We are a start-up that makes cleaning equipment for hospitals. Wards want to disinfect a room with UV-C between patients, with nobody standing in the light. We need a mobile robot that carries germicidal lamps. A cleaner steers it by Wi-Fi from the doorway, in sight of it, and starts the lamps from outside.

The first units go straight into wards and will be looked after there. The lamps must be a standard type that hospital stores can buy, changed without tools. The robot stands on wet-mopped floors and is wiped down daily. With a flat battery, one person must be able to wheel it away. The lamps must go out when anyone moves in the room, and a stop button must be in reach from every side.

Our workshop and its suppliers cover casting, moulding, printing, machining, gear cutting, sheet metal, extrusion, welding, coating and electronics.

| Need | Target or limit |
|---|---|
| Volume | 20 a year |
| Build cost; tooling | €4,500 each; €2,000 in all |
| Doorway | 800 mm clear |
| Height; mass | 1.7 m; 50 kg |
| Disinfection | 99.99% in 3 minutes at 1 m |
| Lit height | At least 0.3 to 1.2 m above the floor |
| Power with lamps lit | 340 W |
| Light per charge | 1.2 h |
| Charging | Within 12 h, 220 V, ordinary IEC C13 cord |
| Speed | At least 0.3 m/s |
| Floors | 1:12 ramps; bevelled sills 12.7 mm high, of which 6.4 mm upright |
| Stability | Upright on a 10° slope |
| Glass, 0.6 to 0.9 m up (bed rails) | At least 120 mm inside the outermost guard |

The designer's answer:

**Long lamps on a short base**

The lit height and the power come first. A 1.2 m T8 tube of 36 W is a common germicidal lamp. Eight take 288 W, and with ballast losses about 13 A at 25.6 V, or 333 W. Half-length tubes would need twice as many holders for the same light. If a third of the power leaves as UV-C, 96 W spread over a 1 m sphere (12.6 m²) gives 7.6 W/m², or 1.4 kJ/m² in three minutes before shading.

The tubes stand round one mast between two plates, each with a guard ring 494 mm across. Upright tubes with their ends on a 308 mm circle would have glass only 80 mm inside the rings, and bed rails need 120. I could draw them in to a 114 mm radius, but the holders' feet, which reach 77 mm from each tube at a slant toward the mast, would then run into the gussets. So I keep the ends out and lean the tubes 13.3°, with 128° of twist between their ends. The waist shrinks to 161 mm over the glass. The price is a holder bracket that leans two ways.

The mast is 42 × 1.5 mm stainless 304 tube. A push on the top ring meets most resistance when it points at a caster. There the robot tips at 392 N × 0.364 m / 1.49 m = 96 N, the most a push can put into the mast. Above the lower gussets that makes 96 N × 1.12 m = 108 N m, or 58 MPa on a section modulus of 1,866 mm³. The glass must not share this load, so each lamp socket floats on a spring, 3 mm out and 5 mm in.

**Five wheels, one floor**

Four casters would resist a sideways push better than three, but a 1.5 m tower on four rigid feet rocks on any uneven floor. Three always stand. I put them on a 688 mm circle, on outriggers from a triangular base with its corners cut off. An outrigger is a 5 mm steel bend, 90 mm wide. When the robot is about to tip, its whole weight, 392 N, can stand on one caster. If that caster trails outward, the load acts at 97 mm and gives 101 MPa at the bend.

Two drive wheels under the mast steer the robot by their difference in speed. They must be sprung. At the foot of a 1:12 ramp the front casters stand 172/12 = 14.3 mm up while the wheels, two thirds of the way from the rear caster, hang by 9.6 mm. A sill lifts them 12.7 mm. I allow 12 down and 13 up.

A trailing arm is cheaper than a slide. With its pivot 80 mm ahead and 91 mm up, though, 40 N of thrust would change the tyre's load by 40 × 91/80 = 46 N, adding one way and taking away the other. An upright size 15 profile rail avoids that. Its spring is long and soft, 2 N/mm and 37 mm compressed, so with the drive's own 20 N the tyre carries 94 N at mid-travel, 70 at full drop and 120 at full rise. Even both at full rise leave 152 N on the casters.

The ramp asks 392 N × sin 4.8° = 33 N, or 0.8 N m per wheel. The motor's 19:1 gearbox gives 1.1 N m at 158 rpm, and a 20:40 gear pair doubles the torque: 2 N m rated at the wheel, 4.5 peak. The pair also lifts the motor 45 mm. On the axle line, a 42 mm motor would hang to 29 mm above the floor, below the base's 43 mm. The two motors lie end to end with 6 mm between them. Grip is 2 × 94 × 0.6 = 113 N, and 56 N on a wet floor at 0.3.

A worm gear would hold on a ramp but couldn't be pushed. I take power-off brakes: 0.08 N m × 38 = 3 N m at each wheel. A knob in the right panel releases both through Bowden cables. The wheel runs on two 6001 bearings on a fixed 12 mm axle, and its gears run in grease in a sealed case.

**Power, and light that stays off**

At 340 W, 1.2 h of light takes 408 Wh, so the robot carries an 18 Ah lithium iron phosphate pack of 461 Wh. 24 V ballasts save an inverter and its space. A 2 A charger sits beside the inlet, so mains stays in one corner.

Lamp current passes a rocker and two relays in series. The stop button, the charger's contact and a switch at each brake lever lie in one chain, which only a reset rocker closes again. Four infrared detectors under the upper plate hold their lines high while all is still, so a broken lead reads as a person. The stop button stands on top, in reach all round.

Upper lamp leads come down inside the mast. Lower ones run under the lower plate, behind a skirt. All go through one 22-way rubber entry in the lid. Each motor cable bends freely to a clamp, which keeps the flexing off its plug.

**Made twenty at a time**

A tooling budget of €2,000 settles most processes. A mould for the lamp holders, with side cores, would use it up, so they are printed in black PA12. The frame is laser-cut S235 (4 mm pan, 6 mm corner plates) welded to 20 mm square tube. The panels are 1.5 mm DC01, bent and powder-coated. The tower is laser-cut and welded 304, polished for wiping. The lid and the drive's plates, columns and cases are milled 6061; castings would need patterns for 20 to 40 pieces. The top cover is spun in 5052, and the gears are hobbed in C45 with an ordinary module 1.5 hob.

Assembly starts from the welded frame. Each drive is built on the bench, lowered with its column's two dowels into the pan and bolted from below. Battery, ballasts and the loaded tray follow, then panels, outriggers and casters. The tower is bolted to the lid on four spacers. For service, five plugs behind a hatch and six lid screws free lid and tower as one. Lamps slide in sideways and take a quarter turn. The battery's plug is mated last and drawn first.

**Against the brief**

- Doorway: met, 725 mm with both front casters swung outward. It can't spin in the doorway, since the rear caster sweeps a 409 mm radius.
- Height: met, 1,507 mm. Mass: met by estimate, 40 kg, to be weighed.
- Lit height: met, glass from 264 to 1,407 mm.
- Glass inside the guard: met, 146 mm at the worst height, 0.6 m.
- Disinfection: to be tested, since the tubes and mast shade each other.
- Power: to be tested. The lamps take 333 W, which leaves 7 W for the controls, and the lamp relays' coils alone take 3.6 W.
- Light per charge: met by calculation when new, 461/340 = 1.36 h. It falls to 1.2 h once the pack has lost 11%, and the pack must then be replaced.
- Charging: met by calculation, 18/2 = 9 h at full current, through a C14 inlet.
- Speed: met, 0.41 m/s.
- Ramp: met, 33 N against 80 N rated thrust and 45 N of wet grip at the foot, where the wheels hang lowest and each tyre carries 75 N.
- Sills: dry, to be tested. I estimate that a bevelled one needs a friction of 0.56 from a standstill, and I count on 0.6. At a square one the tyres slip unless the robot is rolling. Wet: missed from a standstill, at 0.3. Before release I must try wet sills at full speed, and ask the buyer whether a run-up, if it works, or waiting until the sill is dry will do.
- 10° slope: to be tested. With the centre of mass estimated 343 mm up, the casters resist with 30 N m against 23.
- Steering by Wi-Fi, starting the lamps from outside: not shown. The model has the antenna and the control board but no software, which must also stop the robot if the link drops. The range must be tried through a closed door.
- Lamps out on movement: to be tested in furnished rooms. The detectors can't see a person who keeps still, so I must settle with the wards how the room is checked before the lamps start.
- Stop button: met, 1.5 m up and at most 0.49 m inside the outermost caster, within an arm's length.
- Standard T8 lamps changed without tools: met, with G13 caps that slide in and turn by hand.
- Wheeling by hand: missed on three casters, since the only ring that may be pushed is 0.18 m up, and one person would have to stoop all the way. On four it is to be tested, since the wheels then turn the motors through 38:1.
- Mopping and wiping: to be tested, since the pan and side panels have open air slots. If water reaches the electrics, the slots need baffles.
- Cost and tooling: not costed. Printed holders, laser-cut sheet, bought gearmotors and the absence of moulds serve them. Parts, labour, weld jigs and the top cover's spinning former have still to be priced.

The weakest point is a push at the top. With the casters trailing inward, about (392 − 188) × 0.152/1.49 = 21 N there lifts a caster, and I estimate 33 to 39 N to overturn it; the usual push test for hospital equipment asks 15% of the weight, 59 N. So the test is missed by at least 20 N. That is the price of three casters under a tall lamp, and it is too high. The model still has only these three. Before release the robot must stand on four, though they will rock on an uneven floor, and pass that test at the top ring even when they trail inward; its doorway, ramp and sill figures must be worked out again for the wider base. The test's 59 N × 1.49 m = 88 N m asks for a tipping edge at least 88/392 = 0.224 m from the middle, where three casters give 0.152. Even 0.224 m is too little, since the sprung drive wheels help the push until they have dropped 12 mm. On an edge 0.26 m ahead the robot then leans by 12/260 = 0.046, its centre of mass has moved 343 × 0.046 = 16 mm toward the edge, and 392 N × 0.244 m = 96 N m resist. Sideways the nearer wheel still lifts, and I estimate 90 N m. So with 20 mm of trail, the four pivots must stand at least 280 mm out on every side, and the three-cornered frame, its panels and its outriggers must be designed anew to carry them. Until then it must be pushed only by the lower ring, 0.18 m up. It also has no obstacle sensor, so it drives only dark and in the operator's sight.

design.py (build123d, millimetres) builds the pieces and their assembly, and ends with product, the parts list, where each made piece names the folder of its shop programs. Its other words: bodies: what moves as one, the first standing still; joins: how the copies of a body hold; joints: a tree, each at 0 in the pose drawn; stops: copies that meet at the end of a range; couples: gears, screws, belts and cables; rolls: how it runs on the floor; springs: their two ends; cables: drawn only; order: each copy with the way it comes from, and how far; show: about six seconds of the product at work; along: threaded on before the wire is fixed; yearly: how many are made in a year; spec: the ratings, loads, sizes and flows of such a product; drives: what moves each axis. Part 1 of 4:

FILE: design.py
"""UV-C disinfection robot: eight skewed lamps round a mast, on a three-cornered base with two sprung drive wheels."""

from functools import cache
from math import acos, asin, atan, atan2, cos, degrees, hypot, radians, sin, tan

from build123d import *


ON_FLOOR = (Align.CENTER, Align.CENTER, Align.MIN)
HANGING = (Align.CENTER, Align.CENTER, Align.MAX)
CLEAR = {3: 3.4, 4: 4.5, 5: 5.5, 6: 6.6, 8: 9, 10: 11}  # clearance holes, ISO 273
PITCH = {3: 0.5, 4: 0.7, 5: 0.8, 6: 1, 8: 1.25, 10: 1.5, 12: 1.75}
TAP_DRILL = {3: 2.5, 4: 3.3, 5: 4.2, 6: 5, 8: 6.8}
TAP_RUN_OUT, LEAD_IN = 2.5, 0.5
DOWEL_D, DOWEL_L, DOWEL_PROUD, DOWEL_SLIP, DOWEL_LOOSE = 4, 12, 4, 4.05, 4.2  # ISO 2338 m6, pressed into H7

# Base: a triangle with its corners cut off. Bearings are counted from the front toward the right.
FACES = (0, 120, 240)
CORNERS = (60, 180, 300)
LONG_FACE, SHORT_FACE, CORNER_R = 200, 267, 20
BASE_BOTTOM, BASE_TOP = 43, 155
PANEL_T, PANEL_SEAM = 1.5, 1
PANEL_HOLE = 8  # leaves room to set the panels on the welded frame
LID_T, LID_ROUND = 6, 5
LID_Z = BASE_TOP - LID_T
SEAL_W, SEAL_T, SEAL_FITTED = 4, 3, 2  # foam tape between the lid and the panels' edges
PANEL_TOP = LID_Z - SEAL_FITTED
LID_BUSH_Y, LID_BUSH_BORE, LID_BUSH_D, LID_BUSH_NECK, LID_BUSH_SKIN = 112, 40, 46, 6, 4  # the lid's one opening, under the lower plate
LID_BUSH_RINGS = (16, 10, 4.5)  # its ways for the lower lamp leads, the upper ones and the signal leads
PAN_T, PAN_PLAY = 4, 1
DECK = BASE_BOTTOM + PAN_T
CORNER_PLATE_W, CORNER_PLATE_T = 124, 6
RAIL, RAIL_WALL, RAIL_R, RAIL_VENT = 20, 1.5, 2, 4
LONG_RAIL = 185
SHORT_RAIL = SHORT_FACE - PANEL_T - CORNER_PLATE_T - RAIL / 2
RAIL_MITRE = 30
LID_SCREW_X = 52  # on the short rails, outside the guard ring, so that lid and tower lift off as one
RIVET_NUT_D, RIVET_NUT_L, RIVET_NUT_HEAD, SINK_D = 7, 12, 8, 11.2
VENT_L, VENT_W, VENT_PITCH, VENT_COUNT, VENT_X, VENT_Z = 50, 4, 12, 8, 62, 90
HATCH_AT, HATCH, HATCH_COVER, HATCH_SCREWS = (-133, 93), (82, 66), 94, (60, 79)  # in the left panel, over the tower's plugs
CLINCH_HOLE, CLINCH_D, CLINCH_H, CLINCH_SHANK = 5.4, 7.9, 2, 0.9  # M4

# Outriggers and casters
CASTER_CIRCLE = 344
OUTRIGGER_T, OUTRIGGER_W, OUTRIGGER_TIP, OUTRIGGER_TOP, OUTRIGGER_FOOT = 5, 90, 35, 98, 45
OUTRIGGER_BOLTS = [(x, z) for z in (55, 73) for x in (-28, 28)]
CASTER_D, CASTER_W, CASTER_TREAD, CASTER_HUB, CASTER_TRAIL = 80, 54, 15, 62, 20
CASTER_BODY, CASTER_NECK, CASTER_PIN, CASTER_PIN_L, CASTER_AXLE = 22, 85, 11, 28, 8
CASTER_HEADINGS = (165, 180, -10)  # the way each caster trails

# Front panel
ROCKER_X, ROCKER_PITCH, ROCKER_Z = -109, 41, 115
ROCKER_BEZEL, ROCKER_HOLE, ROCKER_KEY, ROCKER_DEPTH, TAB_PITCH, TAB_L = 30, 24, 21, 22, 7, 8
ROCKER_NOTCH, SMALL_NOTCH = (2.2, 13), (2, 9)  # against turning: width, and reach from the centre
GAUGE_AT, GAUGE_BEZEL, GAUGE_HOLE, GAUGE_DEPTH = (87, 66), (48, 22), (45, 19), 18
INLET_AT, INLET_HOLE, INLET_FLANGE, INLET_SCREWS, INLET_DEPTH = (151, 68), (27.5, 20), (50, 24, 3), 40, 18  # IEC 60320 C14, plain
BOOT_FROM, BOOT_TO, BOOT_WALL, BOOT_GRIP, MAINS_D, EARTH_D = 6, 36, 1.5, 1.5, 6.2, 2.8
BOOT_WAYS = [(4, -2, MAINS_D), (-8, 4, EARTH_D), (-8, -4, EARTH_D)]
LABEL_AT, LABEL = (150, 119), 42
RELEASE_AT, RELEASE_HOLE, RELEASE_DEPTH = (30, 66), 16.2, 26  # the brakes' hand release, in the right panel
ANTENNA_AT, ANTENNA_HOLE, ANTENNA_STUD = (62, 104), 12.5, 14
BOND_AT, STUD_FLANGE, STUD_FLANGE_T, STUD_L = (112, 100), 6.5, 0.8, 10
SIDE_BOND_AT, HATCH_BOND_AT = (150, 80), (20, -10)  # earth studs behind the side panels and the hatch
BARB = 0.5

# Tower. Its own bearings are counted from a gusset; the upper end is the lower one turned over.
TOWER_TURN = 39
QUARTERS = (0, 90, 180, 270)
SPACER_D, SPACER_H, TOWER_BOLT_CIRCLE = 24, 27, 119
PLATE_R, LOWER_PLATE_T, UPPER_PLATE_T = 188, 3, 2
EAR_R, EAR_ANGLE, EAR_ROOT, EAR_SCREW_CIRCLE, EAR_SCREW_ANGLE = 224, 18, 10, 208, 14
PLATE_FACE = BASE_TOP + SPACER_H + LOWER_PLATE_T
RING_R, RING_D, RING_WALL = 237, 20, 1.2
LUG_T, LUG_INNER = 4, 198
MAST_D, MAST_WALL, MAST_PLAY = 42, 1.5, 0.4
GUSSET_T, GUSSET_W, GUSSET_H, GUSSET_TIP, GUSSET_WEB = 3, 77, 185, 5, 14
GUSSET_WINDOWS = ((24, 66), (82, 128))
GUSSET_TAB, GUSSET_TAB_AT, TAB_PLAY = 20, 60, 0.5
COVER_R, COVER_H, COVER_T, COVER_BEND, COVER_GAP = 185, 10, 1, 3, 0.4
BEACON_CIRCLE, BEACON_HOLE, BEACON_DEPTH = 120, 10, 8  # the four small domes on top
# The detectors hang between the holders and look out under the guard ring, from 15 degrees up to 75 down
DETECTOR_CIRCLE, DETECTOR_HOLE, DETECTOR_NOTCH, DETECTOR_HEAD, DETECTOR_H, DETECTOR_DEPTH, DETECTOR_TILT = 172, 13, (2, 7.5), 16, 14, 9, 30
# The stop button stands on the upper plate behind the mast, sunk in the cover
STOP_CIRCLE, STOP_BEARING, STOP_HOLE, STOP_HEAD, STOP_H, STOP_DEPTH, STOP_GROMMET = 80, 225, 16.2, 32, 18, 22, 42
STOP_CUP_D, STOP_CUP_T, STOP_WINDOW = 52, 1, 48
GROMMET_HOLE, GROMMET_BORE, MAST_BUSH_BORE, MAST_BUSH_D = 10, 6, 32, 40
GLAND_D, GLAND_THREAD_L, GLAND_FLATS, GLAND_H = 6, 5, 9, 10  # screwed into the lower plate from below
SKIRT_R, SKIRT_T, SKIRT_H = 185, 2, 25  # shuts in the leads under the lower plate, and ends 2 above the lid to drain

# Lamps: T8 with G13 caps, IEC 60061
LAMPS, LAMP_CIRCLE, LAMP_TWIST, LAMP_RISE = 8, 154, 128, 67
LAMP_L, LAMP_D, CAP_L, PIN_D, PIN_L, PIN_PITCH = 1199.4, 25.5, 12, 2.4, 7.4, 12.7
LAMP_STEP = 360 / LAMPS
LEAN = asin(2 * LAMP_CIRCLE * sin(radians(LAMP_TWIST / 2)) / LAMP_L)
MID_HEIGHT = PLATE_FACE + LAMP_RISE + LAMP_L * cos(LEAN) / 2
PLATE_GAP = 2 * (MID_HEIGHT - PLATE_FACE)
MAST_L = PLATE_GAP + LOWER_PLATE_T + UPPER_PLATE_T

# Lamp holder, measured down the lamp's axis from its cap face
HOLDER_TURN = 40  # of its long side, from the radius
HOLDER_R, HOLDER_BACK, HOLDER_TOP, HOLDER_END, HOLDER_CHAMFER = 16.5, 29, 11, 60, (18, 10)
COLLAR_T, COLLAR_BORE, COLLAR_SLOT, COLLAR_SLOT_DEPTH, COLLAR_CORNER = 10, 26.2, 4, 7.5, 2
COLLAR_SCREWS = [(22, -10), (22, 10)]
COLLAR_HOLE, COLLAR_COUNTERBORE, COLLAR_SEAT = 3.2, 6, 4
COLLAR_LEAD_IN = 1.5  # takes a lamp's cap that is offered off centre
SOCKET_NOSE, SOCKET_D, SOCKET_FLOAT, SOCKET_L, SOCKET_KEY, KEY_TURN, SOCKET_PLAY = 25.5, 28, 3, 23, 3, 45, 0.3
SOCKET_ROOM, SPRING_ROOM, SPRING_SEAT, LEAD_HOLE = 28, 21, 50, 6
SOCKET_SPRING = {"wire": 1.5, "outer": 19, "active_coils": 5, "free_length": 34, "fitted_length": SPRING_SEAT - SOCKET_L}
HOLDER_SCREWS, HOLDER_PILOT, COLLAR_PILOT, PILOT_DEPTH = (21, 42), 2.8, 2.3, 11.5
HOLDER_CORE, HOLDER_CORE_AT, HOLDER_CORE_DEPTH = (11, 28), (9, 44), 17
BRACKET_T, BRACKET_FOOT, BRACKET_TAB, BRACKET_CORNER, BRACKET_HOLES, BRACKET_HOLE = 3, 48, 8, 8, (17, 39), 3.8
CHORD_TURN = radians(HOLDER_TURN - (90 - LAMP_TWIST / 2))
BRACKET_TILT, BRACKET_SKEW = atan(tan(LEAN) * cos(CHORD_TURN)), asin(sin(LEAN) * sin(CHORD_TURN))
BRACKET_HEEL = HOLDER_BACK / cos(BRACKET_TILT)

SIDES = (1, -1)
WHEEL_D, WHEEL_W, RIM_D, TYRE_BORE = 100, 20, 80, 80.1
AXLE_Z = WHEEL_D / 2
MODULE, GEAR_TEETH, PINION_TEETH, BACKLASH = 1.5, 40, 20, 0.1
MOTOR_RISE = MODULE * (GEAR_TEETH + PINION_TEETH) / 2
DRIVE_X, DRIVE_T, DRIVE_RIM, DRIVE_TAIL = 129, 8, 7, 12  # the plate that carries motor and wheel
# Each drive slides upright, so that thrust and braking go into the guide and leave the tyre's load as it is, forward and back.
DROP, RISE = 12, 13  # a 1:12 ramp asks 10 each way, a 12.7 sill 9 and 12.7
GUIDE_Y, GUIDE_Z, GUIDE_H, GUIDE_GAP, GUIDE_PLAY = -80, 91, 24, 4.5, 0.02  # profile rail, size 15, low type
CARRIAGE, CARRIAGE_SCREWS, CARRIAGE_THREAD_L = (34, 57), 26, 6
GUIDE_RAIL, GUIDE_RAIL_SCREWS, GUIDE_RAIL_THREAD_L = (15, 86, 12.5), 60, 7
COLUMN, COLUMN_GROOVE, COLUMN_BOLTS, COLUMN_DOWELS, COLUMN_THREAD_L = (25, 45, 88), (15.1, 1), 18, 36, 14
COLUMN_X = DRIVE_X + DRIVE_T + GUIDE_H - COLUMN_GROOVE[1] + COLUMN[0] / 2
AXLE_D, AXLE_COLLAR, AXLE_COLLAR_L, AXLE_SPIGOT_L, AXLE_JOURNAL_L, AXLE_THREAD_L = 12, 16, 7, 7.5, 37.8, 12
AXLE_FIT, PILOT_FIT, SPACER_BORE, WASHER_T, ENCODER_D = 0.02, 0.04, 12.2, 1.2, 34
BEARING_D, BEARING_W, BEARING_RING = 28, 8, 17.1  # 6001
BEARING_SEAT = BEARING_D - 0.02  # N7, since the outer ring turns
BEARING_FLOAT = 0.2  # the outer seat is so much deeper, so that the axle screw can't preload the pair
HUB_X = DRIVE_X + DRIVE_T + AXLE_COLLAR_L
HUB_L, HUB_BORE, HUB_PILOT, HUB_SHOULDER, HUB_THREAD_L = 38, 24, 34, 50, 8
GEAR_AT, GEAR_W, GEAR_SCREW_CIRCLE = 2, 8, 21
PINION_HUB, PINION_HUB_L, PINION_W = 20, 8, 9
PINION_X = HUB_X + GEAR_AT - PINION_HUB_L
CASE_ROOM, CASE_WALL, CASE_DEPTH, CASE_H, CASE_BOSS, CASE_THREAD_L = (33, 22), 2.5, 19, 24, 5, 8  # the gear case: its room about the axle and about the motor
CASE_SCREWS, CASE_DOWELS = [(36.5, -10), (24, 57), (-24, 57), (-36.5, -10)], [(35.5, 14), (-35.5, 14)]
HUB_SEAL_D, HUB_SEAL_W, HUB_SEAL_GRIP, CASE_BORE = 58, 4, 0.2, 51
SEAL_RAMP, SEAL_RAMP_ANGLE = 2, 20  # leads the seal's lip onto the hub
SEAL_RAMP_D = HUB_SHOULDER - 2 * SEAL_RAMP * tan(radians(SEAL_RAMP_ANGLE))
MOTOR_D, MOTOR_PILOT, MOTOR_SCREW_CIRCLE, SHAFT_D, SHAFT_L, SHAFT_FLAT = 42, 25, 17.5, 8, 26, 3
GEARBOX_L, MOTOR_CAN_L, BRAKE_L, ENCODER_L, BRAKE_LEVER, BRAKE_EYE, MOTOR_OUTLET = 48, 48, 16, 14, 32, 28, 24
BRAKE_AT = GEARBOX_L + MOTOR_CAN_L + BRAKE_L / 2
MOTOR_L = GEARBOX_L + MOTOR_CAN_L + BRAKE_L + ENCODER_L
WIRE_D, SHEATH_D, SHEATH_BEND, NIPPLE = 1.2, 4, 20, (5, 6)  # the brakes' Bowden cables
WIRE_Z = AXLE_Z + MOTOR_RISE - BRAKE_EYE
SHEATH_STOP_X, SHEATH_STOP_Y, SHEATH_STOP_T, SHEATH_STOP_W, SHEATH_STOP_FOOT = 44, 23, 3, 12, 16
ADJUSTER_THREAD_L, ADJUSTER_HEAD, ADJUSTER_CUP, ADJUSTER_OUT = 14, 8, 5, 6  # M5
POST_X, POST_Y, STOP_COLLAR_D = 154, 55, 12
SPRING_LUG_Z, SPRING_LUG_T, SPRING_LUG_W, SPRING_LUG_H, SPRING_LUG_HOLE = 75, 3, 24, 24, 9
LUG_SCREW_Z, LUG_SCREW_PITCH = 17, 12
# 2 N/mm and 75 N: with the drive's own weight 94 N on each tyre, and 70 N when it has dropped to its stop
WHEEL_SPRING = {"wire": 2, "outer": 22, "active_coils": 10, "free_length": 91, "fitted_length": 54}
SPRING_CAP_D, SPRING_CAP_T, SPRING_CAP_SPIGOT, SPRING_CAP_BORE = 23, 3, 17, 6.2
SPRING_FOOT = SPRING_LUG_Z + SPRING_LUG_T
SPRING_TOP = SPRING_FOOT + WHEEL_SPRING["fitted_length"]
STOP_COLLAR_H = SPRING_LUG_Z - DROP - DECK
SPRING_CAP_L = SPRING_TOP - SPRING_FOOT - RISE
WHEEL_WELL = [(123, -84), (140, -84), (140, -54), (187, -54), (187, 54), (161, 54), (161, 44), (140, 44), (140, 64), (123, 64)]
GUARD_T, GUARD_W, GUARD_SCREWS, GUARD_THREAD_L = 1.5, 25, 28, 8
GUARD_TOP = DECK + COLUMN[2]
GUARD_PATH = [(GUIDE_Y - COLUMN[1] / 2, GUARD_TOP), (18, GUARD_TOP), (26, GUARD_TOP - 8)]

BALLAST, BALLAST_BODY, BALLAST_SCREWS, EAR_T, CASE_EAR = (210, 40, 30), 186, 99, 1, 2
BALLAST_ROWS, TOP_BALLAST_Y = (-140, -97, -54), -54
PILLAR_L, TRAY_T, TRAY_W, TRAY_FRONT, TRAY_BACK, TRAY_LIP = 40, 2, 210, -166, -29, 14
TRAY_Z = DECK + EAR_T + PILLAR_L
TRAY_TOP = TRAY_Z + TRAY_T
PILLAR_PLACES = [(x, y) for y in BALLAST_ROWS[::2] for x in (-BALLAST_SCREWS, BALLAST_SCREWS)]
BOARD, BOARD_AT, BOARD_SCREWS, BOARD_HOLE, BOARD_CORNER, BOARD_RISE = (148, 76, 1.6), (-18, -118), (69, 66), 3.2, 3, 8
BOARD_TOP = TRAY_TOP + BOARD_RISE + BOARD[2]
BOARD_PLUGS = {"supply": (-56, -31), "drive": (-9, -31), "charger": (12, -31), "reset": (24, -31), "relays": (38, -31), "gauge": (54, -31), "monitor": (-69, 20),
               "left motor": (-50, 32), "right motor": (-21, 32), "tower": (21, 32), "antenna": (55, 12)}
RELAY, RELAY_TAB, RELAY_PLACES = (28, 28, 26), 20, [(76, -123), (76, -92)]
TERMINAL, TERMINAL_AT, TERMINAL_SCREWS = (50, 44, 30), (-164, -132), 30
FUSE_BLOCK, FUSE_BLOCK_AT, FUSE_BLOCK_SCREWS, FUSE_COVER_H = (50, 44, 20), (-38, 92), 33, 14  # through the left panel, its fuses outside
BATTERY, BATTERY_Y = (200, 135, 75), 100
STRAP_T, STRAP_W, STRAP_FOOT, STRAP_LIP, STRAP_PLAY, STRAP_SCREWS = 2, 50, 22, 24, 1, (115, 15)
PAD, PAD_FITTED, PAD_X = (36, 50, 6), 4.2, 78
STRAP_TOP = DECK + BATTERY[2] + PAD_FITTED + STRAP_T
BRIDGE_X, BRIDGE_W, BRIDGE_T, BRIDGE_Z, BRIDGE_YS, BRIDGE_SCREWS = 116, 18, 2, 131, (-64, -31, 44), (-58, -44)  # holds the cables above the motors
CLIP, CLIP_WALL, CLIP_HOLE, CLIP_YS = (16, 6, 11), 1.5, 5, (-22, 36)
CLIP_FLOOR = BRIDGE_Z + BRIDGE_T + CLIP_WALL
MOTOR_CABLE_D, CLAMP_POST_L, CLAMP_POST_STUD, CLAMP_W, CLAMP_T, CLAMP_WALL, CLAMP_REACH = 6, 35, 8, 12, 1.6, 2, 11  # hold the motor cables over the top ballast
CHARGER, CHARGER_Z, CHARGER_SCREWS = (102, 50, 34), 103, 56  # on the right corner plate, beside the inlet
LEAD_D, SIGNAL_D, COVER_LANE, MAST_LANE, PLATE_LANE, DRIP_LANE, LID_LANE = 2.6, 2.5, 6, 11, 170, 158, 136
EARTH_STUDS = [(137, -122, 90), (203, -42, 270), (-203, -42, 270), (-56, 214, 0)]  # x, y, turn of the terminal: inlet, right panel, left panel, hatch
TERMINAL_T, TERMINAL_L = 0.8, 16
BULKHEAD_X, BULKHEAD_Y, BULKHEAD_W, BULKHEAD_T, BULKHEAD_TOP, BULKHEAD_FOOT, BULKHEAD_SCREWS = -42, 215, 74, 2, 126, 26, (18, (-28, 14))
LAMP_PLUG_PLACES, SIGNAL_PLUG_PLACE, BATTERY_PLUG_PLACE = [(y, z) for z in (91, 114) for y in (-20, 20)], (-20, 68), (20, 68)
LAMP_PLUG, SIGNAL_PLUG, BATTERY_PLUG = (22, 12), (18, 10), (24, 14)  # the sockets' holes: no plug mates with a socket of another kind
PLUG_H, SOCKET_DROP, SOCKET_FLANGE = 14, 20, 2


def polar(r, bearing, z=0):
    return Vector(r * sin(radians(bearing)), -r * cos(radians(bearing)), z)


def flat(point):
    return point.X, point.Y


def facing(origin, way, across=(1, 0, 0)):
    return Plane(origin, x_dir=across, z_dir=way).location


def on_panel(x, z, out=0):
    return facing((x, -LONG_FACE - out, z), (0, -1, 0))


def outward(side, x, y, z):
    return facing((side * x, y, z), (side, 0, 0), (0, side, 0))


def half_side(near, far):
    """Half the length of a side of the base that lies `near` from the mast, between sides that lie `far` from it."""
    return (far - near / 2) / sin(radians(60))


OVER = Rot(180, 0, 0)
TOWER = Rot(0, 0, TOWER_TURN)
TURNED_OVER = Pos(0, 0, 2 * MID_HEIGHT) * Rot(0, 180, 0)
ENDS = (TOWER * Pos(0, 0, PLATE_FACE), TOWER * TURNED_OVER * Pos(0, 0, PLATE_FACE))
PLATE_TS = (LOWER_PLATE_T, UPPER_PLATE_T)
LAMP_BEARINGS = [(3 * LAMP_STEP - LAMP_TWIST) / 2 + k * LAMP_STEP for k in range(LAMPS)]
LAMP_FOOT = polar(LAMP_CIRCLE, 0) - polar(LAMP_RISE * tan(LEAN), 90 + LAMP_TWIST / 2)
STATIONS = [Rot(0, 0, bearing) * Pos(LAMP_FOOT) * Rot(0, 0, 90 - HOLDER_TURN) for bearing in LAMP_BEARINGS]
SEAT = Rot(0, degrees(BRACKET_TILT), 0) * Rot(-degrees(BRACKET_SKEW), 0, 0) * Pos(0, 0, LAMP_RISE / cos(LEAN))
LAMP_WAY = Plane(Rot(0, 0, 90 - HOLDER_TURN) * SEAT).to_local_coords((Rot(0, 0, 90 - HOLDER_TURN) * SEAT).position + polar(1, LAMP_TWIST / 2))
SLOT_TURN = degrees(atan2(LAMP_WAY.Y, LAMP_WAY.X))
FOOT_HOLES = [Pos(BRACKET_HEEL + x, 0) for x in BRACKET_HOLES]
EAR_HOLES = [Pos(polar(EAR_SCREW_CIRCLE, way * EAR_SCREW_ANGLE)) for way in SIDES]
TOWER_BOLT_HOLES = [Pos(polar(TOWER_BOLT_CIRCLE, q)) for q in QUARTERS]
BEACON_HOLES = [Pos(polar(BEACON_CIRCLE, q + 45)) for q in QUARTERS]
DETECTOR_HOLES = [Rot(0, 0, q - LAMP_STEP / 2) * Pos(0, -DETECTOR_CIRCLE) for q in QUARTERS]
STOP_SPOT, STOP_GROMMET_SPOT = (Rot(0, 0, STOP_BEARING) * Pos(0, -r) for r in (STOP_CIRCLE, STOP_GROMMET))
LID_SCREW_HOLES = [Rot(0, 0, corner) * Pos(way * LID_SCREW_X, -SHORT_RAIL) for corner in CORNERS for way in SIDES]
HATCH_HOLES = GridLocations(*HATCH_SCREWS, 2, 2).locations
FUSE_BLOCK_HOLES = [Pos(way * FUSE_BLOCK_SCREWS, 0) for way in SIDES]
CARRIAGE_HOLES = GridLocations(CARRIAGE_SCREWS, CARRIAGE_SCREWS, 2, 2).locations
GUIDE_RAIL_HOLES, COLUMN_BOLT_HOLES, COLUMN_DOWEL_HOLES, GUARD_HOLES = (GridLocations(0, pitch, 1, 2).locations for pitch in (GUIDE_RAIL_SCREWS, COLUMN_BOLTS, COLUMN_DOWELS, GUARD_SCREWS))
MAST_ENTRIES = [TOWER_TURN + (k + 0.5) * LAMP_STEP + 90 for k in range(LAMPS)]
LOWER_WAYS = [polar(LID_BUSH_RINGS[0], (k + 0.5) * LAMP_STEP) for k in range(LAMPS)]
UPPER_WAYS = [polar(LID_BUSH_RINGS[1], entry) for entry in MAST_ENTRIES]
SIGNAL_WAYS = [polar(LID_BUSH_RINGS[2], bearing) for bearing in range(45, 360, 60)]
BOARD_HOLES = GridLocations(*BOARD_SCREWS, 3, 2).locations
MOTOR_HOLES = PolarLocations(MOTOR_SCREW_CIRCLE, 4, 45).locations
GEAR_HOLES = PolarLocations(GEAR_SCREW_CIRCLE, 4).locations
STRAP_HOLES = GridLocations(2 * STRAP_SCREWS[0], 2 * STRAP_SCREWS[1], 2, 2).locations
FLOOR_BALLAST_HOLES = [(x, y) for y in BALLAST_ROWS for x in (-BALLAST_SCREWS, BALLAST_SCREWS)]
TERMINAL_HOLES = [(TERMINAL_AT[0] + way * TERMINAL_SCREWS, TERMINAL_AT[1]) for way in SIDES]
BRIDGE_HOLES = [(side * BRIDGE_X, y) for side in SIDES for y in BRIDGE_SCREWS]
BULKHEAD_HOLES = [(BULKHEAD_X + BULKHEAD_SCREWS[0], BULKHEAD_Y + y) for y in BULKHEAD_SCREWS[1]]
RELAY_HOLES = [(x + RELAY_TAB, y) for x, y in RELAY_PLACES]
ROCKER_PLACES = [(ROCKER_X + k * ROCKER_PITCH, ROCKER_Z) for k in range(4)]


# Outlines that several pieces share

def bent_section(points, t, r, plane):
    """Sheet of thickness t that lies to the left of the points, bent with the inside radius r at each of them."""
    points = [Vector(p) for p in points]
    ways = [(b - a).normalized() for a, b in zip(points, points[1:])]
    lefts = [Vector(-way.Y, way.X) for way in ways]
    shifts = [lefts[0], *((a + b) / (1 + a.dot(b)) for a, b in zip(lefts, lefts[1:])), lefts[-1]]
    far = [p + shift * t for p, shift in zip(points, shifts)]
    with BuildSketch(plane) as section:
        with BuildLine():
            Polyline(*points, *far[::-1], close=True)
        make_face()
        for near_point, far_point, a, b in zip(points[1:], far[1:], ways, ways[1:]):
            inside, outside = (far_point, near_point) if a.cross(b).Z > 0 else (near_point, far_point)
            fillet(section.vertices().sort_by_distance(inside)[0], r)
            fillet(section.vertices().sort_by_distance(outside)[0], r + t)
    return section.sketch


def base_outline(long_face, short_face, r):
    half = half_side(long_face, short_face)
    with BuildSketch() as outline:
        Polygon(*[flat(Vector(way * half, -long_face).rotate(Axis.Z, face)) for face in FACES for way in (-1, 1)], align=None)
        fillet(outline.vertices(), r)
    return outline.sketch


def sector(inner, outer, angle):
    with BuildSketch() as outline:
        with BuildLine():
            ThreePointArc(*[polar(outer, a) for a in (-angle, 0, angle)])
            Line(polar(outer, angle), polar(inner, angle))
            ThreePointArc(*[polar(inner, a) for a in (angle, 0, -angle)])
            Line(polar(inner, -angle), polar(outer, -angle))
        make_face()
    return outline.sketch


def holder_outline(z):
    with BuildSketch(Plane.XY.offset(z)) as outline:
        Circle(HOLDER_R)
        Rectangle(HOLDER_BACK, 2 * HOLDER_R, align=(Align.MIN, Align.CENTER))
        fillet(outline.vertices().group_by(Axis.X)[-1], COLLAR_CORNER)
    return outline.sketch


def belt_round(circles):
    """The outline that a band takes round circles (x, y, r), given counter-clockwise."""
    runs = []
    for (x0, y0, r0), (x1, y1, r1) in zip(circles, circles[1:] + circles[:1]):
        turn = atan2(y1 - y0, x1 - x0) - acos((r0 - r1) / hypot(x1 - x0, y1 - y0))
        runs.append(((x0 + r0 * cos(turn), y0 + r0 * sin(turn)), (x1 + r1 * cos(turn), y1 + r1 * sin(turn))))
    with BuildSketch() as outline:
        with BuildLine():
            for run, following in zip(runs, runs[1:] + runs[:1]):
                TangentArc(run[1], following[0], tangent=Line(*run) % 1)
        make_face()
    return outline.sketch


def gear_outline(teeth, z):
    """Involute teeth of 20 degrees, the first on the X axis."""
    pitch_r = MODULE * teeth / 2
    base_r, root_r, tip_r = pitch_r * cos(radians(20)), pitch_r - 1.25 * MODULE, pitch_r + MODULE
    involute = lambda r: tan(acos(min(base_r / r, 1))) - acos(min(base_r / r, 1))
    half = lambda r: 90 / teeth + degrees(involute(pitch_r) - involute(r) - BACKLASH / 2 / pitch_r)
    start = max(base_r, root_r + 0.2)
    flank = [start + (tip_r - start) * f for f in (0, 0.15, 0.4, 0.7, 1)]
    at = lambda r, angle: Vector(r, 0).rotate(Axis.Z, angle)
    with BuildLine() as tooth:
        for way in SIDES:
            Line(at(root_r, way * half(start)), at(start, way * half(start)))
            Spline(*[at(r, way * half(r)) for r in flank])
        ThreePointArc(*[at(tip_r, way * half(tip_r)) for way in (-1, 0, 1)])
        ThreePointArc(*[at(root_r, a) for a in (half(start), 180 / teeth, 360 / teeth - half(start))])
    with BuildSketch(Plane.XY.offset(z)) as outline:
        make_face([edge.rotate(Axis.Z, k * 360 / teeth) for k in range(teeth) for edge in tooth.edges()])
    return outline.sketch


def keyed(d, notch, play=0):
    """A panel fitting's round, with the key that keeps it from turning."""
    with BuildSketch() as outline:
        Circle(d / 2 - play)
        Rectangle(notch[0] - 2 * play, notch[1] - play, align=(Align.CENTER, Align.MIN))
    return outline.sketch


def half_section(*points):
    """The half section (radius, height) of a round piece."""
    with BuildSketch(Plane.XZ) as section:
        with BuildLine():
            Polyline(*points, close=True)
        make_face()
    return section.sketch


def rims(part, radius):
    """The circular edges of that radius."""
    return part.edges().filter_by(GeomType.CIRCLE).filter_by(lambda edge: abs(edge.radius - radius) < 1e-4)


def end_rims(part, radius, axis=Axis.Z):
    levels = rims(part, radius).group_by(axis)
    return levels[0] + levels[-1]


# Frame and shell

def wheel_well(side):
    with BuildSketch() as outline:
        Polygon(*[(side * x, y) for x, y in WHEEL_WELL[::side]], align=None)
        fillet(outline.vertices(), 3)
    return outline.sketch


def make_floor_pan():
    with BuildPart() as pan:
        with BuildSketch():
            add(base_outline(LONG_FACE - PANEL_T - PAN_PLAY, SHORT_FACE - PANEL_T - PAN_PLAY, CORNER_R - PANEL_T))
            add([wheel_well(side) for side in SIDES], mode=Mode.SUBTRACT)
            with Locations(*[(side * COLUMN_X, GUIDE_Y) for side in SIDES]):
                with Locations(*COLUMN_BOLT_HOLES):
                    Circle(CLEAR[6] / 2, mode=Mode.SUBTRACT)
                with Locations(*COLUMN_DOWEL_HOLES):
                    Circle(DOWEL_LOOSE / 2, mode=Mode.SUBTRACT)
            with Locations(*FLOOR_BALLAST_HOLES, *TERMINAL_HOLES, *BRIDGE_HOLES, *BULKHEAD_HOLES, *[Pos(0, BATTERY_Y) * hole for hole in STRAP_HOLES]):
                Circle(4 / 2, mode=Mode.SUBTRACT)
            with Locations(*[(side * POST_X, POST_Y) for side in SIDES]):
                Circle(CLEAR[6] / 2, mode=Mode.SUBTRACT)
            with Locations(*[stud[:2] for stud in EARTH_STUDS]):
                Circle(CLEAR[5] / 2, mode=Mode.SUBTRACT)
            with GridLocations(VENT_PITCH, 0, 2 * VENT_COUNT, 1):  # air comes in under the motors
                SlotOverall(VENT_L, VENT_W, rotation=90, mode=Mode.SUBTRACT)
        extrude(amount=PAN_T)
    return pan.part


def make_corner_plate():
    with BuildPart() as plate:
        with BuildSketch():
            Rectangle(CORNER_PLATE_W, PANEL_TOP - DECK, align=(Align.CENTER, Align.MIN))
            with Locations(*[(x, z - DECK) for x, z in OUTRIGGER_BOLTS]):
                Circle(6 / 2, mode=Mode.SUBTRACT)
            with Locations(*[(way * CHARGER_SCREWS, CHARGER_Z - DECK) for way in SIDES]):
                Circle(4 / 2, mode=Mode.SUBTRACT)
        extrude(amount=CORNER_PLATE_T)
    return plate.part


def rail(half, nuts):
    """Square tube along X, mitred at both ends, with its long side toward -Y."""
    reach = RAIL * tan(radians(RAIL_MITRE))
    with BuildPart() as tube:
        with BuildSketch(Plane.YZ):
            RectangleRounded(RAIL, RAIL, RAIL_R)
            RectangleRounded(RAIL - 2 * RAIL_WALL, RAIL - 2 * RAIL_WALL, RAIL_R - RAIL_WALL, mode=Mode.SUBTRACT)
        extrude(amount=half + reach, both=True)
        with BuildSketch():
            Polygon((-half - reach, -RAIL), (half + reach, -RAIL), (half - reach, RAIL), (reach - half, RAIL), align=None)
        extrude(amount=RAIL, both=True, mode=Mode.INTERSECT)
        Cylinder(RAIL_VENT / 2, RAIL, align=HANGING, mode=Mode.SUBTRACT)
        for x in nuts:
            with Locations((x, 0, RAIL / 2)):
                Cylinder(RIVET_NUT_D / 2, RAIL / 2, align=HANGING, mode=Mode.SUBTRACT)
                Cone(RIVET_NUT_D / 2, RIVET_NUT_HEAD / 2, (RIVET_NUT_HEAD - RIVET_NUT_D) / 2, align=HANGING, mode=Mode.SUBTRACT)
    return tube.part


def make_long_rail():
    return rail(half_side(LONG_RAIL, SHORT_RAIL), ())


def make_short_rail():
    return rail(half_side(SHORT_RAIL, LONG_RAIL), (-LID_SCREW_X, LID_SCREW_X))


@cache
def panel_blank():
    """One long face with half of each short face beside it; the outrigger bolts hold its ends."""
    half = half_side(LONG_FACE, SHORT_FACE)
    end = Vector(-PANEL_SEAM / 2, -SHORT_FACE).rotate(Axis.Z, CORNERS[0])
    path = [(-end.X, end.Y), (-half, -LONG_FACE), (half, -LONG_FACE), flat(end)]
    with BuildPart() as panel:
        extrude(bent_section(path, PANEL_T, CORNER_R - PANEL_T, Plane.XY.offset(BASE_BOTTOM)), amount=PANEL_TOP - BASE_BOTTOM, dir=(0, 0, 1))
        with Locations(*[Rot(0, 0, corner) * facing((x, -SHORT_FACE, z), (0, -1, 0)) for corner in CORNERS[::2] for x, z in OUTRIGGER_BOLTS]):
            Hole(PANEL_HOLE / 2, 2 * PANEL_T)
    return panel.part


def make_front_panel():
    with BuildPart() as panel:
        add(panel_blank())
        with BuildSketch(Plane.XZ.offset(LONG_FACE)):
            with Locations(*ROCKER_PLACES):
                add(keyed(ROCKER_HOLE, ROCKER_NOTCH))
            with Locations(GAUGE_AT):
                RectangleRounded(*GAUGE_HOLE, 0.5)
            with Locations(INLET_AT):
                RectangleRounded(*INLET_HOLE, 2)
                with GridLocations(INLET_SCREWS, 0, 2, 1):
                    Circle(CLEAR[3] / 2)
        extrude(amount=-PANEL_T, mode=Mode.SUBTRACT)
    return panel.part


def vents(x):
    with BuildSketch() as slots:
        with Locations((x, VENT_Z)), GridLocations(VENT_PITCH, 0, VENT_COUNT, 1):
            SlotOverall(VENT_L, VENT_W, rotation=90)
    return slots.sketch


def make_left_panel():
    with BuildPart() as panel:
        add(panel_blank())
        with BuildSketch(Plane.XZ.offset(LONG_FACE)):
            add(vents(VENT_X))
            with Locations(HATCH_AT):
                RectangleRounded(*HATCH, 4)
                with Locations(*HATCH_HOLES):
                    Circle(CLINCH_HOLE / 2)
            with Locations(FUSE_BLOCK_AT):
                RectangleRounded(FUSE_BLOCK[0] + 1, FUSE_BLOCK[1] + 1, 1)
                with Locations(*FUSE_BLOCK_HOLES):
                    Circle(CLINCH_HOLE / 2)
        extrude(amount=-PANEL_T, mode=Mode.SUBTRACT)
    return panel.part


def make_right_panel():
    with BuildPart() as panel:
        add(panel_blank())
        with BuildSketch(Plane.XZ.offset(LONG_FACE)):
            add(vents(-VENT_X))
            with Locations(ANTENNA_AT):
                Circle(ANTENNA_HOLE / 2)
            with Locations(RELEASE_AT):
                add(keyed(RELEASE_HOLE, SMALL_NOTCH))
        extrude(amount=-PANEL_T, mode=Mode.SUBTRACT)
    return panel.part


def make_hatch_cover():
    with BuildPart() as cover:
        with BuildSketch():
            RectangleRounded(HATCH_COVER, HATCH_COVER, 6)
            with Locations(*HATCH_HOLES):
                Circle(CLEAR[4] / 2, mode=Mode.SUBTRACT)
        extrude(amount=PANEL_T)
    return cover.part


def make_lid():
    with BuildPart() as lid:
        extrude(base_outline(LONG_FACE, SHORT_FACE, CORNER_R), amount=LID_T)
        fillet(lid.edges().group_by(Axis.Z)[-1], LID_ROUND)
        with Locations(*[Pos(0, 0, LID_T) * hole for hole in LID_SCREW_HOLES]):
            CounterSinkHole(CLEAR[5] / 2, SINK_D / 2, counter_sink_angle=90)
        with BuildSketch():
            with Locations(*[TOWER * hole for hole in TOWER_BOLT_HOLES]):
                Circle(CLEAR[8] / 2)
            with Locations((0, LID_BUSH_Y)):
                Circle(LID_BUSH_D / 2)
        extrude(amount=LID_T, mode=Mode.SUBTRACT)
    return lid.part


def make_outrigger():
    """Stands as at the front, with the face that it is bolted to at y = 0."""
    reach, root = CASTER_CIRCLE - SHORT_FACE, 3 * OUTRIGGER_T
    path = [(0, OUTRIGGER_FOOT), (0, OUTRIGGER_TOP), (-reach - OUTRIGGER_TIP - 1, OUTRIGGER_TOP)]
    with BuildPart() as outrigger:
        extrude(bent_section(path, OUTRIGGER_T, OUTRIGGER_T, Plane.YZ), amount=OUTRIGGER_W / 2, both=True)
        with BuildSketch():
            add(belt_round([(0, -reach, OUTRIGGER_TIP), (OUTRIGGER_W / 2 - root, -root, root), (OUTRIGGER_W / 2 - root, root, root),
                            (root - OUTRIGGER_W / 2, root, root), (root - OUTRIGGER_W / 2, -root, root)]))
            with Locations((0, -reach)):
                Circle(CLEAR[10] / 2, mode=Mode.SUBTRACT)
        extrude(amount=2 * OUTRIGGER_TOP, mode=Mode.INTERSECT)
        fillet(outrigger.edges().filter_by(Axis.Y).group_by(Axis.Z)[0], OUTRIGGER_T)
        with Locations(*[facing((x, 0, z), (0, -1, 0)) for x, z in OUTRIGGER_BOLTS]):
            Hole(CLEAR[6] / 2, 2 * OUTRIGGER_T)
    return outrigger.part


def make_tower_spacer():
    with BuildPart() as spacer:
        Cylinder(SPACER_D / 2, SPACER_H, align=ON_FLOOR)
        chamfer(spacer.edges().filter_by(GeomType.CIRCLE), LEAD_IN)
        Hole(8 / 2)
    return spacer.part


# Tower

def lamp_plate(t, bolt, lead_hole):
    """The face toward the lamps is z = 0."""
    with BuildPart() as plate:
        with BuildSketch() as outline:
            Circle(PLATE_R)
            with PolarLocations(0, len(QUARTERS)):
                add(sector(PLATE_R / 2, EAR_R, EAR_ANGLE))
            ears = [polar(r, q + way * EAR_ANGLE) for r in (PLATE_R, EAR_R) for q in QUARTERS for way in SIDES]
            fillet([outline.vertices().sort_by_distance(p)[0] for p in ears[:8]], EAR_ROOT)
            fillet([outline.vertices().sort_by_distance(p)[0] for p in ears[8:]], 2)
            Circle((MAST_D + MAST_PLAY) / 2, mode=Mode.SUBTRACT)
            with PolarLocations(GUSSET_TAB_AT, len(QUARTERS)):
                Rectangle(GUSSET_TAB + TAB_PLAY, GUSSET_T + TAB_PLAY, mode=Mode.SUBTRACT)
            with Locations(*TOWER_BOLT_HOLES):
                Circle(CLEAR[bolt] / 2, mode=Mode.SUBTRACT)
            with Locations(*STATIONS):
                Circle(lead_hole / 2, mode=Mode.SUBTRACT)
                with Locations(*FOOT_HOLES):
                    Circle(CLEAR[3] / 2, mode=Mode.SUBTRACT)
            with PolarLocations(0, len(QUARTERS)), Locations(*EAR_HOLES):
                Circle(CLEAR[4] / 2, mode=Mode.SUBTRACT)
        extrude(amount=-t)
    return plate.part


def make_lower_plate():
    return lamp_plate(LOWER_PLATE_T, 8, GLAND_D)


def make_lead_skirt():
    with BuildPart() as skirt:
        Cylinder(SKIRT_R, SKIRT_H)
        Hole(SKIRT_R - SKIRT_T)
    return skirt.part


def make_upper_plate():
    with BuildPart() as plate:
        add(lamp_plate(UPPER_PLATE_T, 4, GROMMET_HOLE))
        with BuildSketch():  # for the detectors, the stop button and its lead
            with Locations(*DETECTOR_HOLES):
                add(keyed(DETECTOR_HOLE, DETECTOR_NOTCH))
            with Locations(STOP_SPOT):
                add(keyed(STOP_HOLE, SMALL_NOTCH))
            with Locations(STOP_GROMMET_SPOT):
                Circle(GROMMET_HOLE / 2)
        extrude(amount=-UPPER_PLATE_T, mode=Mode.SUBTRACT)
    return plate.part


def make_mast():
    with BuildPart() as mast:
        with BuildSketch():
            Circle(MAST_D / 2)
            Circle(MAST_D / 2 - MAST_WALL, mode=Mode.SUBTRACT)
        extrude(amount=MAST_L)
    return mast.part


def make_gusset():
    """X runs out from the mast's skin, Y along it."""
    edge = lambda y: GUSSET_W + (GUSSET_TIP - GUSSET_W) * y / GUSSET_H - GUSSET_WEB
    with BuildPart() as gusset:
        with BuildSketch():
            Polygon((0, 0), (GUSSET_W, 0), (GUSSET_TIP, GUSSET_H), (0, GUSSET_H), align=None)
            with Locations((GUSSET_TAB_AT - MAST_D / 2, 0)):
                Rectangle(GUSSET_TAB, UPPER_PLATE_T, align=(Align.CENTER, Align.MAX))
        extrude(amount=GUSSET_T / 2, both=True)
        with BuildSketch() as windows:
            for low, high in GUSSET_WINDOWS:
                Polygon((GUSSET_WEB / 2, low), (edge(low), low), (edge(high), high), (GUSSET_WEB / 2, high), align=None)
            fillet(windows.vertices(), 2)
        extrude(amount=GUSSET_T, both=True, mode=Mode.SUBTRACT)
    return gusset.part


def make_guard_ring():  # its butt weld is ground flush
    with BuildPart() as ring:
        with BuildSketch(Plane.XZ), Locations((RING_R, 0)):
            Circle(RING_D / 2)
            Circle(RING_D / 2 - RING_WALL, mode=Mode.SUBTRACT)
        revolve(axis=Axis.Z)
    return ring.part


def make_ring_lug():
    with BuildPart() as lug:
        with BuildSketch() as outline:
            add(sector(LUG_INNER, RING_R - RING_D / 2, EAR_ANGLE - 1))
            fillet(outline.vertices().group_by(Axis.Y)[-1], 3)
            with Locations(*EAR_HOLES):
                Circle(4 / 2, mode=Mode.SUBTRACT)
        extrude(amount=LUG_T)
    return lug.part


def make_top_cover():
    """Lies on its crown; the rim points up."""
    with BuildPart() as cover:
        revolve(bent_section([(0, 0), (COVER_R, 0), (COVER_R, COVER_H + COVER_T - COVER_GAP)], COVER_T, COVER_BEND, Plane.XZ), axis=Axis.Z)
        with Locations(*TOWER_BOLT_HOLES):
            Hole(CLEAR[4] / 2)
        with Locations(*BEACON_HOLES):
            Hole(BEACON_HOLE / 2)
        with Locations(STOP_SPOT):
            Hole(STOP_WINDOW / 2)
    return cover.part


def make_holder_bracket():
    """The lamp's axis meets the plate at the origin. The upright leans with the lamp, both ways."""
    knee = 3 * BRACKET_T
    path = [(BRACKET_HEEL + knee * sin(BRACKET_TILT), knee * cos(BRACKET_TILT)), (BRACKET_HEEL, 0), (BRACKET_HEEL + BRACKET_FOOT, 0)]
    upright = Plane((path[0][0], 0, path[0][1]), x_dir=(0, 1, 0), z_dir=(cos(BRACKET_TILT), 0, -sin(BRACKET_TILT)))
    on_upright = lambda y, z: flat(upright.to_local_coords((SEAT * Pos(HOLDER_BACK, y, z)).position))
    with BuildPart() as bracket:
        extrude(bent_section(path, BRACKET_T, BRACKET_T, Plane.XZ), amount=HOLDER_R, both=True)
        with BuildSketch(upright) as outline:
            Polygon((-HOLDER_R, 0), (HOLDER_R, 0), on_upright(HOLDER_R, BRACKET_TAB), on_upright(-HOLDER_R, BRACKET_TAB), align=None)
            fillet(outline.vertices().sort_by(Axis.Y)[-2:], BRACKET_CORNER)
            with Locations(*[on_upright(0, -drop) for drop in HOLDER_SCREWS]):
                Circle(BRACKET_HOLE / 2, mode=Mode.SUBTRACT)
        extrude(amount=BRACKET_T)
        fillet(bracket.edges().filter_by(Axis.Z).group_by(Axis.X)[-1], BRACKET_T)
        with Locations(*FOOT_HOLES):
            Hole(3 / 2, 2 * BRACKET_T)
    return bracket.part

def make_holder():
    with BuildPart() as holder:
        extrude(holder_outline(-HOLDER_END), amount=HOLDER_END - HOLDER_TOP)
        with BuildSketch(Plane.XZ), Locations((-HOLDER_R, -HOLDER_END)):
            Polygon((0, 0), (HOLDER_CHAMFER[0], 0), (0, HOLDER_CHAMFER[1]), align=None)
        extrude(amount=HOLDER_R, both=True, mode=Mode.SUBTRACT)
        with BuildSketch():
            Circle(SOCKET_D / 2 + SOCKET_PLAY)
            with Locations(Rot(0, 0, KEY_TURN)):
                Rectangle(SOCKET_D / 2 + SOCKET_KEY + SOCKET_PLAY, SOCKET_KEY + 2 * SOCKET_PLAY, align=(Align.MIN, Align.CENTER))
        extrude(amount=-SOCKET_ROOM, mode=Mode.SUBTRACT)
        Cylinder(SPRING_ROOM / 2, SPRING_SEAT, align=HANGING, mode=Mode.SUBTRACT)
        Hole(LEAD_HOLE / 2)
        with Locations(*[(x, y, -HOLDER_TOP) for x, y in COLLAR_SCREWS]):
            Hole(COLLAR_PILOT / 2, PILOT_DEPTH)
        with Locations(*[facing((HOLDER_BACK, 0, -drop), (1, 0, 0), (0, 1, 0)) for drop in HOLDER_SCREWS]):
            Hole(HOLDER_PILOT / 2, PILOT_DEPTH)
        with BuildSketch(Plane.YZ.offset(HOLDER_BACK)), Locations(*[(way * HOLDER_CORE_AT[0], -HOLDER_CORE_AT[1]) for way in SIDES]):
            RectangleRounded(*HOLDER_CORE, 2)  # cored out behind the bracket
        extrude(amount=-HOLDER_CORE_DEPTH, mode=Mode.SUBTRACT)
    return holder.part


def make_collar():
    with BuildPart() as collar:
        extrude(holder_outline(0), amount=COLLAR_T)
        Hole(COLLAR_BORE / 2)
        chamfer(rims(collar, COLLAR_BORE / 2).sort_by(Axis.Z)[-1], COLLAR_LEAD_IN)
        with BuildSketch(Plane.XY.offset(COLLAR_T)):  # the lamp's pins come in here
            Rectangle(2 * HOLDER_R, COLLAR_SLOT, rotation=SLOT_TURN, align=(Align.MIN, Align.CENTER))
        extrude(amount=-COLLAR_SLOT_DEPTH, mode=Mode.SUBTRACT)
        with Locations(*[(x, y, COLLAR_T) for x, y in COLLAR_SCREWS]):
            CounterBoreHole(COLLAR_HOLE / 2, COLLAR_COUNTERBORE / 2, COLLAR_T - COLLAR_SEAT)
    return collar.part


def coil(spring):
    with BuildPart() as tube:
        Cylinder(spring["outer"] / 2, spring["fitted_length"], align=ON_FLOOR)
        Hole(spring["outer"] / 2 - spring["wire"])
    return tube.part


def make_socket_spring():
    return coil(SOCKET_SPRING)


# Drive

def gear_room():
    """The outline round both gears, with the wheel's axle at the origin."""
    return belt_round([(0, 0, CASE_ROOM[0]), (0, MOTOR_RISE, CASE_ROOM[1])])


def case_outline():
    rear, front = ([(*centre, CASE_BOSS) for centre in (CASE_SCREWS[2 * k], CASE_DOWELS[k], CASE_SCREWS[2 * k + 1])] for k in (0, 1))
    return belt_round([(0, 0, CASE_ROOM[0] + CASE_WALL), *rear, (0, MOTOR_RISE, CASE_ROOM[1] + CASE_WALL), *front])


SPRING_LUG_HOLES = [(POST_Y + way * LUG_SCREW_PITCH / 2, SPRING_LUG_Z + LUG_SCREW_Z - AXLE_Z) for way in SIDES]
DRIVE_GUIDE_HOLES = [(GUIDE_Y + hole.position.X, GUIDE_Z - AXLE_Z + hole.position.Y) for hole in CARRIAGE_HOLES]


def make_drive_plate():
    """The wheel's axle is the origin; X points to the rear and Y up. It is also the gear case's inner wall."""
    axle_r, motor_r = (r + CASE_WALL for r in CASE_ROOM)
    with BuildPart() as plate:
        with BuildSketch():
            add(belt_round([(*DRIVE_GUIDE_HOLES[1], DRIVE_RIM), (*DRIVE_GUIDE_HOLES[0], DRIVE_RIM), (0, 0, axle_r), (*CASE_SCREWS[0], DRIVE_RIM),
                            (*SPRING_LUG_HOLES[0], DRIVE_TAIL), (0, MOTOR_RISE, motor_r)]))
        extrude(amount=DRIVE_T)
        Hole(AXLE_D / 2)
        with Locations((0, MOTOR_RISE)):
            Hole(MOTOR_PILOT / 2)
            with Locations(*MOTOR_HOLES):
                Hole(CLEAR[4] / 2)
        with Locations(*SPRING_LUG_HOLES, *CASE_SCREWS, *DRIVE_GUIDE_HOLES):
            Hole(CLEAR[4] / 2)
        with Locations(*CASE_DOWELS):
            Hole(DOWEL_D / 2)
    return plate.part


def make_gear_case():
    """Shuts the gears in with their grease. Its rim is bedded on the drive plate in sealant at z = 0, where two dowels centre it on the axle.
    The hub leaves through a lip seal, which lies behind a rim that keeps grit off it."""
    with BuildPart() as case:
        extrude(case_outline(), amount=CASE_H, dir=(0, 0, 1))
        extrude(gear_room(), amount=CASE_DEPTH, dir=(0, 0, 1), mode=Mode.SUBTRACT)
        Cylinder(HUB_SEAL_D / 2, CASE_DEPTH + HUB_SEAL_W, align=ON_FLOOR, mode=Mode.SUBTRACT)
        Hole(CASE_BORE / 2)
        chamfer(rims(case, HUB_SEAL_D / 2).sort_by(Axis.Z)[0], LEAD_IN)
        with Locations(*[Pos(*screw) * OVER for screw in CASE_SCREWS]):
            Hole(4 / 2, CASE_THREAD_L)
            Hole(TAP_DRILL[4] / 2, CASE_THREAD_L + TAP_RUN_OUT)
        with Locations(*[Pos(*dowel) * OVER for dowel in CASE_DOWELS]):
            Hole(DOWEL_SLIP / 2, DOWEL_PROUD + 2)
    return case.part


def make_stub_axle():
    """The collar's face on the drive plate is z = 0."""
    with BuildPart() as axle:
        Cylinder((AXLE_D - AXLE_FIT) / 2, AXLE_SPIGOT_L, align=HANGING)
        Cylinder(AXLE_COLLAR / 2, AXLE_COLLAR_L, align=ON_FLOOR)
        Cylinder(AXLE_D / 2, AXLE_COLLAR_L + AXLE_JOURNAL_L, align=ON_FLOOR)
        levels = axle.edges().filter_by(GeomType.CIRCLE).group_by(Axis.Z)
        chamfer(levels[0] + levels[-1], LEAD_IN)
        with Locations((0, 0, -AXLE_SPIGOT_L), (0, 0, AXLE_COLLAR_L + AXLE_JOURNAL_L)):
            Hole(5 / 2, AXLE_THREAD_L)
            Hole(TAP_DRILL[5] / 2, AXLE_THREAD_L + TAP_RUN_OUT)
    return axle.part


def make_bearing_spacer():
    with BuildPart() as spacer:
        Cylinder(AXLE_COLLAR / 2, HUB_L - 2 * BEARING_W, align=ON_FLOOR)
        Hole(SPACER_BORE / 2)
    return spacer.part


def make_wheel_hub():
    """Hard anodised, since the seal runs on its shoulder."""
    seat, pilot, floor = GEAR_AT + GEAR_W, (HUB_PILOT - PILOT_FIT) / 2, HUB_L - BEARING_W - BEARING_FLOAT
    with BuildPart() as hub:
        revolve(half_section((BEARING_SEAT / 2, 0), (pilot, 0), (pilot, seat), (SEAL_RAMP_D / 2, seat), (HUB_SHOULDER / 2, seat + SEAL_RAMP), (HUB_SHOULDER / 2, HUB_L - WHEEL_W),
                             (RIM_D / 2, HUB_L - WHEEL_W), (RIM_D / 2, HUB_L), (BEARING_SEAT / 2, HUB_L), (BEARING_SEAT / 2, floor), (HUB_BORE / 2, floor),
                             (HUB_BORE / 2, BEARING_W), (BEARING_SEAT / 2, BEARING_W)), axis=Axis.Z)
        chamfer(end_rims(hub, BEARING_SEAT / 2) + rims(hub, RIM_D / 2) + rims(hub, pilot).group_by(Axis.Z)[0], LEAD_IN)
        with Locations(*[Pos(0, 0, seat) * hole for hole in GEAR_HOLES]):
            Hole(4 / 2, HUB_THREAD_L)
            Hole(TAP_DRILL[4] / 2, HUB_THREAD_L + TAP_RUN_OUT)
    return hub.part


def make_wheel_gear():
    with BuildPart() as gear:
        extrude(gear_outline(GEAR_TEETH, 0), amount=GEAR_W, dir=(0, 0, 1))
        Hole(HUB_PILOT / 2)
        chamfer(rims(gear, HUB_PILOT / 2), LEAD_IN)
        with Locations(*GEAR_HOLES):
            Hole(CLEAR[4] / 2)
    return gear.part


def make_pinion():
    with BuildPart() as pinion:
        Cylinder(PINION_HUB / 2, PINION_HUB_L, align=ON_FLOOR)
        extrude(gear_outline(PINION_TEETH, PINION_HUB_L), amount=PINION_W, dir=(0, 0, 1))
        Hole(SHAFT_D / 2)
        chamfer(end_rims(pinion, SHAFT_D / 2), LEAD_IN)
        with Locations(facing((0, 0, PINION_HUB_L / 2), (0, 1, 0))):
            Cylinder(4 / 2, PINION_HUB, align=ON_FLOOR, mode=Mode.SUBTRACT)
    return pinion.part


def make_guide_column():
    """Stands on the pan on two dowels; the groove in its face toward -X sets the rail upright."""
    with BuildPart() as column:
        with BuildSketch():
            Rectangle(*COLUMN[:2])
            with Locations((-COLUMN[0] / 2, 0)):
                Rectangle(2 * COLUMN_GROOVE[1], COLUMN_GROOVE[0], mode=Mode.SUBTRACT)
        extrude(amount=COLUMN[2])
        with Locations(*[outward(1, 0, 0, GUIDE_Z - DECK) * hole for hole in GUIDE_RAIL_HOLES]):
            Hole(CLEAR[5] / 2)
        with Locations(*COLUMN_BOLT_HOLES):
            Hole(6 / 2, COLUMN_THREAD_L)
            Hole(TAP_DRILL[6] / 2, COLUMN_THREAD_L + TAP_RUN_OUT)
        with Locations(*COLUMN_DOWEL_HOLES):
            Hole(DOWEL_D / 2, DOWEL_L - DOWEL_PROUD + 1)
        with Locations(*[Pos(0, 0, COLUMN[2]) * hole for hole in GUARD_HOLES]):
            Hole(4 / 2, GUARD_THREAD_L)
            Hole(TAP_DRILL[4] / 2, GUARD_THREAD_L + TAP_RUN_OUT)
    return column.part


def make_right_sheath_stop():
    """Reaches from the spring lug's screws along the motor, and holds the sheath's adjuster in line with the brake's lever."""
    t, foot_z = SHEATH_STOP_T, SPRING_LUG_Z + LUG_SCREW_Z
    path = [(SHEATH_STOP_X + t, -SHEATH_STOP_FOOT / 2), (SHEATH_STOP_X + t, SHEATH_STOP_Y), (DRIVE_X, SHEATH_STOP_Y), (DRIVE_X, SPRING_LUG_HOLES[0][0] + DRIVE_RIM)]
    edge = lambda way: [*[(SHEATH_STOP_X + x, WIRE_Z + way * SHEATH_STOP_W / 2) for x in (-t, 4 * t)], *[(DRIVE_X + x, foot_z + way * SHEATH_STOP_FOOT / 2) for x in (-4 * t, t)]]
    with BuildPart() as stop:
        extrude(bent_section(path, t, t, Plane.XY), amount=2 * foot_z, dir=(0, 0, 1))
        with BuildSketch(Plane.XZ):
            Polygon(*edge(-1), *edge(1)[::-1], align=None)
        extrude(amount=2 * POST_Y, both=True, mode=Mode.INTERSECT)
        ends = stop.edges().filter_by(Axis.X).group_by(Axis.Y)
        fillet(ends[0] + ends[-1], t)
        with Locations(outward(1, SHEATH_STOP_X, 0, WIRE_Z)):
            Hole(5 / 2, 2 * t)
        with Locations(*[outward(1, DRIVE_X, y, foot_z) for y, _ in SPRING_LUG_HOLES]):
            Hole(CLEAR[4] / 2, 2 * t)
    return stop.part


def make_left_sheath_stop():
    with BuildPart() as stop:
        add(make_right_sheath_stop())
        mirror(about=Plane.YZ, mode=Mode.REPLACE)
    return stop.part


def make_spring_lug():
    """Its back lies on the drive plate at x = 0."""
    post, r = POST_X - DRIVE_X - DRIVE_T, SPRING_LUG_W / 2
    with BuildPart() as lug:
        extrude(bent_section([(0, SPRING_LUG_H), (0, 0), (post + r, 0)], SPRING_LUG_T, SPRING_LUG_T, Plane.XZ), amount=r, both=True)
        fillet(lug.edges().filter_by(Axis.Z).group_by(Axis.X)[-1], r - 2)
        with Locations((post, 0)):
            Hole(SPRING_LUG_HOLE / 2)
        with Locations(*[outward(1, 0, way * LUG_SCREW_PITCH / 2, LUG_SCREW_Z) for way in SIDES]):
            Hole(4 / 2)
    return lug.part


def make_stop_collar():
    """Clamps the spring's bolt to the pan, and stops the drive when the wheel drops."""
    with BuildPart() as collar:
        Cylinder(STOP_COLLAR_D / 2, STOP_COLLAR_H, align=ON_FLOOR)
        Hole(6 / 2)
    return collar.part


def make_spring_cap():
    """Its spigot guides the spring and stops the drive when the wheel rises."""
    with BuildPart() as cap:
        Cylinder(SPRING_CAP_D / 2, SPRING_CAP_T, align=ON_FLOOR)
        Cylinder(SPRING_CAP_SPIGOT / 2, SPRING_CAP_L, align=HANGING)
        Hole(SPRING_CAP_BORE / 2)
    return cap.part


def make_wheel_spring():
    return coil(WHEEL_SPRING)


def make_splash_guard():
    with BuildPart() as guard:
        extrude(bent_section(GUARD_PATH, GUARD_T, GUARD_T, Plane.YZ), amount=GUARD_W / 2, both=True)
        with Locations(*[Pos(0, GUIDE_Y, GUARD_TOP) * hole for hole in GUARD_HOLES]):
            Hole(CLEAR[4] / 2, 2 * GUARD_T)
    return guard.part
